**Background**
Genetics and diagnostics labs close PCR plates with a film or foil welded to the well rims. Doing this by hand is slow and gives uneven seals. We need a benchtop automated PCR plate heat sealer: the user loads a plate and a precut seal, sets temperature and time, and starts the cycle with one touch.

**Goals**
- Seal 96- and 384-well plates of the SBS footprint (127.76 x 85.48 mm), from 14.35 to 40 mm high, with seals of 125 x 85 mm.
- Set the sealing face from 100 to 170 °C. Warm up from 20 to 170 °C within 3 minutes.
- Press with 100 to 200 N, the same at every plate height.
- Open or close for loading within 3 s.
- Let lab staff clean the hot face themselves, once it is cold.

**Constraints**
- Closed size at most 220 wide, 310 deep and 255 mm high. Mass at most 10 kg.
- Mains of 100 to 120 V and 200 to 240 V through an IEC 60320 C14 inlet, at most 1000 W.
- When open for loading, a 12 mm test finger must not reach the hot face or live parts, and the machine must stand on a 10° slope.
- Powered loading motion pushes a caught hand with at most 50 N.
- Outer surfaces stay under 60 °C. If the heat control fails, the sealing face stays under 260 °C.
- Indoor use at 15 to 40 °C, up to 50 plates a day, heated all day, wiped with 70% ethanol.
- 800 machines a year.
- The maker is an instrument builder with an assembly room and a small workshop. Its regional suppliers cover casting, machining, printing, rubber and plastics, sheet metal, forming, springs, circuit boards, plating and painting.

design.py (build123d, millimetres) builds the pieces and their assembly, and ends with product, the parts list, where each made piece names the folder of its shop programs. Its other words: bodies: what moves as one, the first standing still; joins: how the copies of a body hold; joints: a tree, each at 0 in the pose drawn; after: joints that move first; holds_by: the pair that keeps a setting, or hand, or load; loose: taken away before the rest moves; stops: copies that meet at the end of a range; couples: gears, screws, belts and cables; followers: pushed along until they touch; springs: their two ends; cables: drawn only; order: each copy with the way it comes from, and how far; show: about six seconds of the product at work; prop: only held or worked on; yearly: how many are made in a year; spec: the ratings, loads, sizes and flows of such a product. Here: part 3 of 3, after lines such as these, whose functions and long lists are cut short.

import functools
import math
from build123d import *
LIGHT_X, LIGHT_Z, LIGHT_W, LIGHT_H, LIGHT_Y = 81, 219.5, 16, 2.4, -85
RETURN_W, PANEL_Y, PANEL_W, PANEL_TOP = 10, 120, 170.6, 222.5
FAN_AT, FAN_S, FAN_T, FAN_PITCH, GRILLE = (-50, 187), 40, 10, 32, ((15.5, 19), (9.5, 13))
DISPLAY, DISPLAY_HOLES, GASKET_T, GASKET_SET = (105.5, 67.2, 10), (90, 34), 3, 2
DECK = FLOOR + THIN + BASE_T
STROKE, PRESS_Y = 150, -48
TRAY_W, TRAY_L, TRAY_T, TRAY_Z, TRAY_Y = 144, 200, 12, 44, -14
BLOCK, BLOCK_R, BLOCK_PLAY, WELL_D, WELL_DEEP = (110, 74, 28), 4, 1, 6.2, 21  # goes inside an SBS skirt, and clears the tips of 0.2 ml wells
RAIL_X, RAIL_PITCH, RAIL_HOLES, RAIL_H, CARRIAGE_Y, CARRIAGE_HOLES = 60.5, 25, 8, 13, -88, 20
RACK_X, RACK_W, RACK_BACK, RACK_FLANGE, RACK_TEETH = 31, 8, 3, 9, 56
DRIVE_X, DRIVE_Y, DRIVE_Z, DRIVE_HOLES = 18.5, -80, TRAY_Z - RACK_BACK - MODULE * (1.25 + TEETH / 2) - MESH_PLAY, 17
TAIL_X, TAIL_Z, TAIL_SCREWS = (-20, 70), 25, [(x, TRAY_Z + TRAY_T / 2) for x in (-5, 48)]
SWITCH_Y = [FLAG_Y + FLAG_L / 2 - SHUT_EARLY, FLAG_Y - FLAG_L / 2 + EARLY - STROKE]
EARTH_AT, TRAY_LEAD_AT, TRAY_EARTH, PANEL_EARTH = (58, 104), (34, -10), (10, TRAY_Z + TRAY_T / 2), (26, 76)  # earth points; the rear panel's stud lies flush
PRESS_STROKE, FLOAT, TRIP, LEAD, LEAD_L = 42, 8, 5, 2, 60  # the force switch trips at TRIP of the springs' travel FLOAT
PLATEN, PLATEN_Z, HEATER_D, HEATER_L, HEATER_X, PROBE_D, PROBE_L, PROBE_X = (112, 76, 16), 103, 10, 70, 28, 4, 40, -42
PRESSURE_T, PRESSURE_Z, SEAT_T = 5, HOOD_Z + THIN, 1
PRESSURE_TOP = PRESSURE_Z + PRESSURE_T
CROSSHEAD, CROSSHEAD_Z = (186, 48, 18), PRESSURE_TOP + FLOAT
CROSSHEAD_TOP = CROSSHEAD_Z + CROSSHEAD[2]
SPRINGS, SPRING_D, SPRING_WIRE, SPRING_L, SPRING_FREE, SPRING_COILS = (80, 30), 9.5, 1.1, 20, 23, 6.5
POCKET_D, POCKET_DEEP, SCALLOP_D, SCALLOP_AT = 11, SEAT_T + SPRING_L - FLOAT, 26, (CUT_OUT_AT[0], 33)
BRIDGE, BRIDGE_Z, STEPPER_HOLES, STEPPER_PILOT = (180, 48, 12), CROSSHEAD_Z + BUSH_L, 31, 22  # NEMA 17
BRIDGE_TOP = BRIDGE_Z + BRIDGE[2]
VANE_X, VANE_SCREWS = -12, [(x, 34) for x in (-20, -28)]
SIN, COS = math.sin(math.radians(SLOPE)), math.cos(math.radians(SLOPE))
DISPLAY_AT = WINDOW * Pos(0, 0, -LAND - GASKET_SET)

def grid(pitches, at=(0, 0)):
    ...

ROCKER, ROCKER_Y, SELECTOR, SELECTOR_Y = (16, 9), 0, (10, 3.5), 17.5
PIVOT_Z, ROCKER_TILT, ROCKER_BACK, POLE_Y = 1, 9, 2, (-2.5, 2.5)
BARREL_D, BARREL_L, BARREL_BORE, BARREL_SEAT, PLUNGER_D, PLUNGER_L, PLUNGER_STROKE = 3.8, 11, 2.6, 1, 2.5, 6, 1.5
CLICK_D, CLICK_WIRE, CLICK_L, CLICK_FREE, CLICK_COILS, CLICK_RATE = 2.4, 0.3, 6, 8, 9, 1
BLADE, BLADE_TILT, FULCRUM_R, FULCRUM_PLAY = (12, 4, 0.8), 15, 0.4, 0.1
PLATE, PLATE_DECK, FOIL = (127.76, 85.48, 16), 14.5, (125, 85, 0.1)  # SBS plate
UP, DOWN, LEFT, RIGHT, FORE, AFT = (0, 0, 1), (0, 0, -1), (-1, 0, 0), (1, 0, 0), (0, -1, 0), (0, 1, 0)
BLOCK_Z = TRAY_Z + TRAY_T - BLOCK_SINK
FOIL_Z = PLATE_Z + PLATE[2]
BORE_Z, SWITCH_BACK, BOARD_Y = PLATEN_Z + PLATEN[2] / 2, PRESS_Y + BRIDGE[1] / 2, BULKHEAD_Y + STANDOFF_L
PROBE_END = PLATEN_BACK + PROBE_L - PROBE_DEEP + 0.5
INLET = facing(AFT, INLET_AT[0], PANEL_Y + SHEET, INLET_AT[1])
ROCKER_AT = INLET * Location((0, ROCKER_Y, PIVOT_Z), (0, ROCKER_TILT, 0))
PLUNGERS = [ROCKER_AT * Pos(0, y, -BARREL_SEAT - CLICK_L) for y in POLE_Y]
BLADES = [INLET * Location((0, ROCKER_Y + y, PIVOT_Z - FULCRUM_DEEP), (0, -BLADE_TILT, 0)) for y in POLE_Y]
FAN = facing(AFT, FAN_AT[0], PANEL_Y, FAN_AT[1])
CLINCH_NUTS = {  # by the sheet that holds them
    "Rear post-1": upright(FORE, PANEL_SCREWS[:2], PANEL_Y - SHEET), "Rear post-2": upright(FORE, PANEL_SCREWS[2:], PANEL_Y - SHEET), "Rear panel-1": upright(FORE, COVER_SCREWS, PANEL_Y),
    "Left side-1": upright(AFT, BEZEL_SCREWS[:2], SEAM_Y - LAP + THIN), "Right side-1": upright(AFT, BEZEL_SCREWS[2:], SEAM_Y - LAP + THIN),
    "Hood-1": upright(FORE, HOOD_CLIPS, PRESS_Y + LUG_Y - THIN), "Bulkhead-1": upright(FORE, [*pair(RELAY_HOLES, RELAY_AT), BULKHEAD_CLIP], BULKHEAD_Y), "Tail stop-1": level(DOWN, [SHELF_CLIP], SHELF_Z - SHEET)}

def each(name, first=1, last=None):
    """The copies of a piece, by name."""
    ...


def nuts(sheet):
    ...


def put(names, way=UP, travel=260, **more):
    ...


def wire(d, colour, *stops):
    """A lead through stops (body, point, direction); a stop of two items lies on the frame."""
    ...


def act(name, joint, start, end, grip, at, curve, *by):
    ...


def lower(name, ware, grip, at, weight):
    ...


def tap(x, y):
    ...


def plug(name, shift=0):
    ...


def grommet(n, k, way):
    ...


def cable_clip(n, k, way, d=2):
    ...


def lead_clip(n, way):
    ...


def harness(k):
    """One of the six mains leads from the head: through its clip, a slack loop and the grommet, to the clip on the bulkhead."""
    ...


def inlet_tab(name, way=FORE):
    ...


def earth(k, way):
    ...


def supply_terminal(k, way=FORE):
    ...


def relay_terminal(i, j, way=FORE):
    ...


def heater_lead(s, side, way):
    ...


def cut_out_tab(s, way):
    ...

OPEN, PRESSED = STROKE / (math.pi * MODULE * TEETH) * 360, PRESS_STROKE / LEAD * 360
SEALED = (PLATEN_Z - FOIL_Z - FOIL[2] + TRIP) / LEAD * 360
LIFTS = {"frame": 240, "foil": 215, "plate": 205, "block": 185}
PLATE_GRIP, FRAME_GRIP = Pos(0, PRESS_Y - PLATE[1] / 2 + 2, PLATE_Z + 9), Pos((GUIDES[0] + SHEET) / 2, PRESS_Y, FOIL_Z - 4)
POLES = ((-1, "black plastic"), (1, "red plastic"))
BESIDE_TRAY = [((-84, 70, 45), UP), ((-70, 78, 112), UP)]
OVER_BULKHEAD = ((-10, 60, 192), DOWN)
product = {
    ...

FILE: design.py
    "joins": [  # the inserts are knurled and melted in, and screws of drawer, head and feet take thread lock, which is left out
        *[[name, ("Bezel-1", "Drawer front-1")[k // 4], "press"] for k, name in enumerate(each("Insert", 1, 8))],
        *[[name, sheet, "press"] for sheet in CLINCH_NUTS for name in nuts(sheet)],
        *[[name, "Bulkhead-1", "press"] for name in each("Standoff", 1, 4)],
        *[[name, "Tray-1", "press"] for name in each("Guide post", 1, 4)],
        ["Bush-1", "Crosshead-1", "press"], ["Earth stud-1", "Rear panel-1", "press"], ["Rear post-1", "Left side-1", "weld"], ["Rear post-2", "Right side-1", "weld"],
        ["Light pipe-1", "Bezel-1", "glue"], ["Lamp-1", "Light pipe-1", "glue"], ["Gasket-1", "Bezel-1", "glue"], ["Mains inlet-1", "Rear panel-1", "snap"],
    ],
    "joints": [
        {"name": "pinion", "type": "hinge", "on": "frame", "moves": "pinion", "at": (RACK_X, DRIVE_Y, DRIVE_Z), "axis": RIGHT, "range": [0, OPEN]},
        {"name": "drawer", "type": "slide", "on": "frame", "moves": "drawer", "at": (0, CARRIAGE_Y, TRAY_Z), "axis": FORE, "range": [0, STROKE]},
        {"name": "screw", "type": "hinge", "on": "frame", "moves": "lead screw", "at": (0, PRESS_Y, BRIDGE_TOP), "axis": UP, "range": [0, PRESSED]},
        {"name": "press", "type": "slide", "on": "frame", "moves": "crosshead", "at": (0, PRESS_Y, CROSSHEAD_TOP), "axis": DOWN, "range": [0, PRESS_STROKE]},
        {"name": "float", "type": "slide", "on": "crosshead", "moves": "head", "at": (0, PRESS_Y, CROSSHEAD_TOP), "axis": UP, "range": [0, FLOAT]},
        *[{"name": f"lift {name}", "type": "slide", "on": "drawer", "moves": "sealing frame" if name == "frame" else name, "at": (0, PRESS_Y, FOIL_Z), "axis": UP, "range": [0, lift], "loose": True,
           "after": {"pinion": OPEN, **{f"lift {above}": high for above, high in list(LIFTS.items())[:k]}}} for k, (name, lift) in enumerate(LIFTS.items())],
        {"name": "fan", "type": "hinge", "on": "frame", "moves": "fan rotor", "at": tuple(FAN.position), "axis": AFT},
        {"name": "power", "type": "hinge", "on": "frame", "moves": "rocker", "at": tuple(ROCKER_AT.position), "axis": DOWN, "range": [0, 2 * ROCKER_TILT], "holds_by": ["Plunger-1", "Contact blade-1"]},
        *[{"name": f"plunger {k}", "type": "slide", "on": "rocker", "moves": f"plunger {k}", "at": tuple(at.position), "axis": tuple(at.z_axis.direction), "range": [0, PLUNGER_STROKE]} for k, at in enumerate(PLUNGERS, 1)],
        *[{"name": f"blade {k}", "type": "hinge", "on": "frame", "moves": f"blade {k}", "at": tuple(at.position), "axis": UP, "range": [0, 2 * BLADE_TILT]} for k, at in enumerate(BLADES, 1)],
    ],

    "stops": [
        {"joint": "drawer", "at": 0, "between": ["Drawer front-1", "Bezel-1"]}, {"joint": "drawer", "at": STROKE, "between": ["Tail stop-1", "Pedestal-2"]},
        {"joint": "press", "at": 0, "between": ["Bush-1", "Bridge-1"]}, {"joint": "press", "at": PRESS_STROKE, "between": ["Bush-1", "Column-1"]},  # the lower one is reached only with an empty tray
        {"joint": "float", "at": 0, "between": ["Shoulder screw-1", "Crosshead-1"]}, {"joint": "float", "at": FLOAT, "between": ["Pressure plate-1", "Crosshead-1"]},
        *[{"joint": "power", "at": end, "between": ["Rocker-1", "Mains inlet-1"]} for end in (0, 2 * ROCKER_TILT)],
        *[{"joint": f"blade {k}", "at": end, "between": [f"Contact blade-{k}", "Mains inlet-1"]} for k in (1, 2) for end in (0, 2 * BLADE_TILT)],  # its rest and the fixed contact
    ],
    "couples": [
        {"follows": "drawer", "drive": "pinion", "ratio": STROKE / OPEN, "between": ["Rack-1", "Pinion-1"]},
        {"follows": "press", "drive": "screw", "ratio": LEAD / 360, "between": ["Lead nut-1", "Lead screw-1"]},
    ],
    "followers": [
        {"joint": "float", "between": ["Platen-1", "Foil-1"], "toward": -1},
        *[{"joint": f"plunger {k}", "between": [f"Plunger-{k}", f"Contact blade-{k}"], "toward": -1} for k in (1, 2)],
        *[{"joint": f"blade {k}", "between": [f"Contact blade-{k}", f"Plunger-{k}"], "toward": 1} for k in (1, 2)],
    ],
    "springs": [
        *[{"copy": f"Press spring-{k + 1}", "from": ["head", (x, y, PRESSURE_TOP + SEAT_T)], "to": ["crosshead", (x, y, CROSSHEAD_Z + POCKET_DEEP)]} for k, (x, y) in enumerate(grid(SPRINGS, (0, PRESS_Y)))],
        *[{"copy": f"Rocker spring-{k}", "from": [f"plunger {k}", tuple(at.position)], "to": ["rocker", tuple((at * Pos(0, 0, CLICK_L)).position)]} for k, at in enumerate(PLUNGERS, 1)],
    ],
    "cables": [
        # Mains: live through relay and cut-out to the first heater, neutral from the second. The selector joins "first" to "second" for 230 V;
        # for 115 V it joins "first" to neutral and "second" to "hot". Receptacles are sleeved, and two leads on one tab share a piggyback one
        wire(2.4, "brown plastic", inlet_tab("live"), relay_terminal(1, -1)),
        wire(2, "brown PTFE", cut_out_tab(1, UP), ("head", (40, 6, 134), DOWN), *harness(0), relay_terminal(1, 1)),
        wire(2, "brown PTFE", cut_out_tab(-1, UP), ("head", (24, 4, 130), DOWN), heater_lead(1, -1, FORE)),
        wire(2, "brown PTFE", cut_out_tab(-1, UP), ("head", (34, 9, 132), DOWN), *harness(1), inlet_tab("hot", AFT)),
        wire(2, "black PTFE", heater_lead(1, 1, AFT), *harness(2), inlet_tab("first", AFT)),
        wire(2, "grey PTFE", heater_lead(-1, 1, AFT), ("head", (20, 8, 114), RIGHT), *harness(3), inlet_tab("second", AFT)),
        wire(2, "blue PTFE", heater_lead(-1, -1, AFT), ("head", (20, 11, 114), RIGHT), *harness(4), inlet_tab("neutral", AFT)),
        wire(2, "brown plastic", inlet_tab("live"), ((30, 74, 78), LEFT), supply_terminal(0)),
        wire(2, "blue plastic", inlet_tab("neutral"), ((25, 76, 92), LEFT), supply_terminal(1)),
        # Earth: one lead from the inlet to the stud, and from there to base, supply and platen; the tray's lead rolls in a loop between two clips
        wire(2.4, "green and yellow plastic", inlet_tab("earth"), ((36, 78, 84), UP), ((27, 106, 104), AFT), earth(2, DOWN)),
        wire(2.4, "green and yellow plastic", earth(5, DOWN), ((60, 113, 40), RIGHT), ((82, 106, 24), DOWN), earth(0, LEFT)),
        wire(2, "green and yellow plastic", earth(6, LEFT), ((-8, 88, 88), FORE), supply_terminal(2)),
        wire(2, "green and yellow PTFE", ("head", *earth(1, AFT)), ("head", (20, 8, 118), RIGHT), *harness(5), ((4, 92, 100), DOWN), earth(6, RIGHT)),
        wire(3, "green and yellow silicone", earth(3, AFT), lead_clip(2, AFT), ((TRAY_LEAD_AT[0], 26, DECK + 2), AFT), ("drawer", (TRAY_LEAD_AT[0] - 12, 115, DECK + 7), LEFT), ("drawer", *lead_clip(1, FORE)), ("drawer", *earth(4, UP))),
        # Low voltage, earthed at the supply; none of it shares a clip or grommet with the mains
        wire(1.8, "green and yellow plastic", supply_terminal(2, AFT), supply_terminal(3)),
        wire(1.8, "black plastic", supply_terminal(3, AFT), ((-22, 74, 114), UP), plug("supply", -2)),
        wire(1.8, "red plastic", supply_terminal(4, AFT), ((-20, 70, 119), UP), plug("supply", 2)),
        wire(1.4, "red plastic", relay_terminal(-1, 1, AFT), plug("relay", 1.25)),
        wire(1.4, "black plastic", relay_terminal(-1, -1, AFT), ((20, 68, 105), UP), plug("relay", -1.25)),
        wire(3.5, "black four-core cable", ((0, PRESS_Y + 25, BRIDGE_TOP + 34), AFT), ((-55, 62, 194), DOWN), plug("stepper")),
        wire(3, "grey four-core cable", (tuple((DISPLAY_AT * Pos(0, 0, -DISPLAY[2] - 5)).position), (0, SIN, -COS)), ((-34, -66, 198), AFT), ((-22, 60, 194), DOWN), plug("display")),
        *[wire(1.2, colour, ((LIGHT_X - 3 + s, LIGHT_Y + 11.5, LIGHT_Z), AFT), ((50 + s, -10, 210), AFT), ((s, 62, 192), DOWN), plug("lamp", s)) for s, colour in POLES],
        *[wire(1.2, colour, ((FAN_AT[0] + s, PANEL_Y - 5, FAN_AT[1] - FAN_S / 2), DOWN), ((s - 38, 84, 160), FORE), plug("fan", 1.25 * s)) for s, colour in POLES],
        wire(2.4, "grey three-core cable", ((VANE_X + 4, SWITCH_BACK + 11, BRIDGE_Z + 6), AFT), ((VANE_X + 6, -8, 190), UP), OVER_BULKHEAD, plug("home")),
        wire(2.4, "grey three-core cable", ("crosshead", (VANE_X + 4, SWITCH_BACK + 11, CROSSHEAD_Z + 9), AFT), ((-16, 24, 134), LEFT), grommet(1, 0, UP), OVER_BULKHEAD, plug("force")),
        wire(3, "white two-core cable", ("head", (PROBE_X, PROBE_END, BORE_Z), AFT), ("head", *lead_clip(0, UP)), ((-78, 8, 160), UP), grommet(1, 3, UP), OVER_BULKHEAD, plug("probe")),
        wire(2.4, "grey three-core cable", ((TAIL_X[0] - 4, SWITCH_Y[0] - 3.1, DECK + 3), FORE), ((-60, 78, DECK + 4), LEFT), *BESIDE_TRAY, plug("shut")),
        wire(2.4, "grey three-core cable", ((TAIL_X[0] - 4, SWITCH_Y[1] + 3.1, DECK + 3), AFT), cable_clip(2, 0, AFT, 2.4), ((-62, 50, DECK + 4), AFT), *BESIDE_TRAY, plug("open")),
        *[wire(1.4, colour, ((DRIVE_X - 56, DRIVE_Y + 8 * s, DRIVE_Z), LEFT), ((-42 + s, -60, DECK + 6), AFT), cable_clip(2, 3 + s, AFT), ((s - 64, 50, DECK + 4), AFT), *BESIDE_TRAY, plug("drawer", 1.25 * s)) for s, colour in POLES],
    ],
    "order": [
        put("Base-1"),
        {"group": "drive", "steps": [put("Motor bracket-1"), put(["Drawer motor-1", "Drawer motor shaft-1"], LEFT, 40), put(each("Motor screw"), RIGHT, 40), put("Pinion-1", RIGHT, 40), put("Pinion set screw-1")]},
        put("@drive"), put(each("Bracket screw")), put(each("Optical switch", 1, 2)), put(each("Switch screw", 1, 4)),
        put(["Lock washer-1", "Lock washer-4"]), put(["Earth terminal-1", "Earth terminal-4", "Cable clip-3", "Lead clip-3"]), put(["Earth screw-1", "Earth screw-3", "Clip screw-3", "Clip screw-6"]), put(each("Pedestal", 1, 2)),
        {"group": "tail", "steps": [put("Tail stop-1"), put(nuts("Tail stop-1"), DOWN, 40), put("Lead clip-2"), put("Clip screw-5")]},
        {"group": "tray", "steps": [
            put("Tray-1"), put([*each("Guide post", 1, 4), "Baffle-1"]), put(each("Baffle screw")), put(["Rail-1", "Carriage-1"], DOWN, 40), put(["Rail-2", "Carriage-2"], DOWN, 40), put(each("Rail screw", 5), DOWN, 40),
            put(each("Rail screw", 1, 4), DOWN, 40, aside={name: (0, 100, 0) for name in each("Carriage", 1, 2)}),
            put("Rack-1", DOWN, 40), put(each("Rack screw"), DOWN, 40), put("Front stop-1", DOWN, 40), put(each("Front stop screw"), DOWN, 40), put("@tail", AFT, 40), put(each("Tail screw"), AFT, 40),
            *[put(name, AFT, 40) for name in ("Lock washer-5", "Earth terminal-5", "Tray earth screw-1")]]},
        put("@tray"), put(each("Carriage screw"), DOWN, 40), put(each("Column", 1, 2)), put(each("Column washer", 1, 2), DOWN, 40), put(each("Column screw"), DOWN, 40),
        put("Support block-1"), put("PCR plate-1"), put("Foil-1"), put("Sealing frame-1"),
        {"group": "crosshead", "steps": [
            put("Crosshead-1"), put("Bush-1"), put("Floating bush-1", DOWN, 40), put(each("Keeper washer", 1, 2), DOWN, 40), put(each("Keeper screw"), DOWN, 40),
            put("Lead nut-1"), put(each("Nut screw")), put("Optical switch-3", AFT, 40), put(each("Switch screw", 5, 6), AFT, 40)]},
        {"group": "hood", "steps": [put("Hood-1"), put(nuts("Hood-1"), FORE, 40)]},
        {"group": "head", "steps": [
            put("Platen-1"), put([*each("Cartridge heater", 1, 2), "Temperature sensor-1"], AFT, 120), put(each("Heater set screw", 1, 3)),
            put(["Thermal cut-out-1", "Lock washer-2"]), put("Earth terminal-2"), put([*each("Cut-out screw"), "Earth screw-2"]),
            put(each("Spacer", 1, 4)), put("@hood"), put("Pressure plate-1"), put(each("Wave washer", 1, 4)), put(each("Platen screw")), put("Vane-1"), put(each("Vane screw")),
            put(["Cable clip-1", "Lead clip-1"], AFT, 40), put(["Clip screw-1", "Clip screw-4"], AFT, 40),
            put(each("Shoulder washer", 1, 4)), put(each("Press spring", 1, 4)), put("@crosshead"), put(each("Shoulder screw", 1, 4))]},
        put("@head"),
        {"group": "bridge", "steps": [put("Bridge-1"), put(["Press motor-1", "Lead screw-1"]), put(each("Stepper screw"), DOWN, 70), put("Optical switch-4", AFT, 40), put(each("Switch screw", 7, 8), AFT, 40)]},
        put("@bridge"), put(each("Bridge screw")),  # the lead screw is turned into its nut on the way down
        {"group": "electronics", "steps": [
            put("Bulkhead-1"), put([*nuts("Bulkhead-1"), *each("Standoff", 1, 4)], FORE, 90), put("Grommet-1", AFT, 40), put("Grommet-2"), put(["Power supply-1", "Solid state relay-1", "Controller board-1", "Cable clip-2"], AFT, 70),
            put(each("Supply washer", 1, 2), FORE, 90), put(each("Supply screw"), FORE, 90), put([*each("Relay screw"), *each("Board screw"), "Clip screw-2"], AFT, 70)]},
        put("@electronics"), put([*each("Bulkhead screw"), *each("Brace screw")]),
        {"group": "left", "steps": [put("Rear post-1"), put(nuts("Rear post-1"), FORE, 40), put("Left side-1", LEFT, 40), put(nuts("Left side-1"), AFT, 40)]},
        {"group": "right", "steps": [put("Rear post-2"), put(nuts("Rear post-2"), FORE, 40), put("Right side-1", RIGHT, 40), put(nuts("Right side-1"), AFT, 40)]},
        put("@left", LEFT, 60), put("@right", RIGHT, 60), put(each("Lock washer", 6, 9), DOWN, 40), put(each("Side screw"), DOWN, 40), put(each("Foot", 1, 4), DOWN, 40), put(each("Foot screw"), DOWN, 40),
        {"group": "display", "steps": [put("Display bracket-1"), put("Touch display-1", (0, -SIN, COS), 60), put(each("Display screw"), (0, SIN, -COS), 60)]},
        {"group": "bezel", "steps": [
            put("Bezel-1"), put(each("Insert", 1, 4), AFT, 90), put("Light pipe-1", AFT, 60), put("Lamp-1", AFT, 60), put("Gasket-1", AFT, 90), put("@display", AFT, 90), put(each("Case screw", 1, 4), AFT, 90)]},
        put("@bezel", FORE, 90), put(each("Bezel screw"), FORE, 60),
        {"group": "door", "steps": [put("Drawer front-1"), put(each("Insert", 5, 8), AFT, 40), put("Door bracket-1", AFT, 40), put(each("Case screw", 5, 8), AFT, 40)]},
        put("@door", FORE, 90), put(each("Door screw"), DOWN, 70),
        {"group": "rear", "steps": [
            put("Rear panel-1"), put(nuts("Rear panel-1"), FORE, 40), put("Earth stud-1", AFT, 40), *[put(name, FORE, 40) for name in ("Lock washer-3", "Earth terminal-3", "Earth nut-1", "Earth terminal-6", "Earth terminal-7", "Earth nut-2")],
            put(["Fan-1", "Fan rotor-1"], FORE, 40), put(each("Fan screw"), AFT, 40),
            put(["Mains inlet-1", "Rocker-1", *each("Rocker spring", 1, 2), *each("Plunger", 1, 2), *each("Contact blade", 1, 2), "Voltage selector-1"], AFT, 60)]},
        put("@rear", AFT, 60), put(each("Panel screw"), AFT, 40),
        put("Top cover-1", path=[(0, 8, 0), (0, 0, 40)]), put(each("Cover screw"), AFT, 40),
    ],
    "show": [
        {"light": True, "seconds": 0.3}, {"move": {"pinion": OPEN}, "seconds": 1.3},
        {"move": {f"lift {name}": lift for name, lift in (("frame", 85), ("foil", 55), ("plate", 35))}, "seconds": 0.7}, {"move": {f"lift {name}": 0 for name in ("frame", "foil", "plate")}, "seconds": 0.7},
        {"move": {"pinion": 0}, "seconds": 1.2}, {"move": {"screw": SEALED, "fan": 1440}, "seconds": 0.7}, {"move": {"screw": 0, "fan": 2880}, "seconds": 0.6}, {"move": {"pinion": OPEN}, "seconds": 1.2},
    ],
    "spec": {
        "size": [197, None, 229.5], "grams": 7270, "volts": 230, "watts": 840, "hot": {"Platen-1": 190, "Cartridge heater-1": 260, "Cartridge heater-2": 260},
        "mates": [["Tray-1", "SBS nest"], ["Support block-1", "pitch 9"], ["PCR plate-1", "SBS plate"], ["PCR plate-1", "wells 96"]],
        "wetted": ["PCR plate-1", "Foil-1"], "meets": ["water", "ethanol"], "range_c": [15, 40],
        "work": [{"drive": "screw", "by": "motor", "out": "press", "travel": PRESS_STROKE, "newtons": 130, "rated": 250},  # the stepper running at the 1.5 A a phase that its driver is set to
                 {"drive": "pinion", "by": "motor", "out": "drawer", "travel": STROKE, "newtons": 8, "rated": 200}],
        "acts": [
            act("key press", "power", 0, 2 * ROCKER_TILT, "Rocker-1", INLET * Pos(-6.5, ROCKER_Y, 5.5), [[0, 0], [0.3, 4], [6.3, 3.5], [9, 1], [11.7, -1.2], [17.7, -1.7], [18, 2]],
                *each("Rocker spring", 1, 2), *[[f"Plunger-{k}", f"Contact blade-{k}"] for k in (1, 2)]),
            tap(33, -17),  # open the drawer
            lower("lift", "block", "Support block-1", Pos(0, PRESS_Y - BLOCK[1] / 2, BLOCK_Z + 20), 3.8),
            lower("lift", "plate", "PCR plate-1", PLATE_GRIP, 0.25),  # it drops freely onto the block
            lower("thin pick", "foil", "Foil-1", Pos(0, PRESS_Y - FOIL[1] / 2 + 2, FOIL_Z + FOIL[2]), 0.02),
            lower("lift", "frame", "Sealing frame-1", FRAME_GRIP, 0.5),
            tap(33, 8),  # seal
            *[act("lift", f"lift {name}", 0, LIFTS[name], grip, at, [[0, weight], [LIFTS[name], weight]])
              for name, grip, at, weight in (("frame", "Sealing frame-1", FRAME_GRIP, 0.5), ("plate", "PCR plate-1", PLATE_GRIP, 0.25))],
        ],
        "loads": [{"on": "Support block-1", "newtons": 140, "way": DOWN}, {"on": "Platen-1", "newtons": 140, "way": UP}],
    },
}
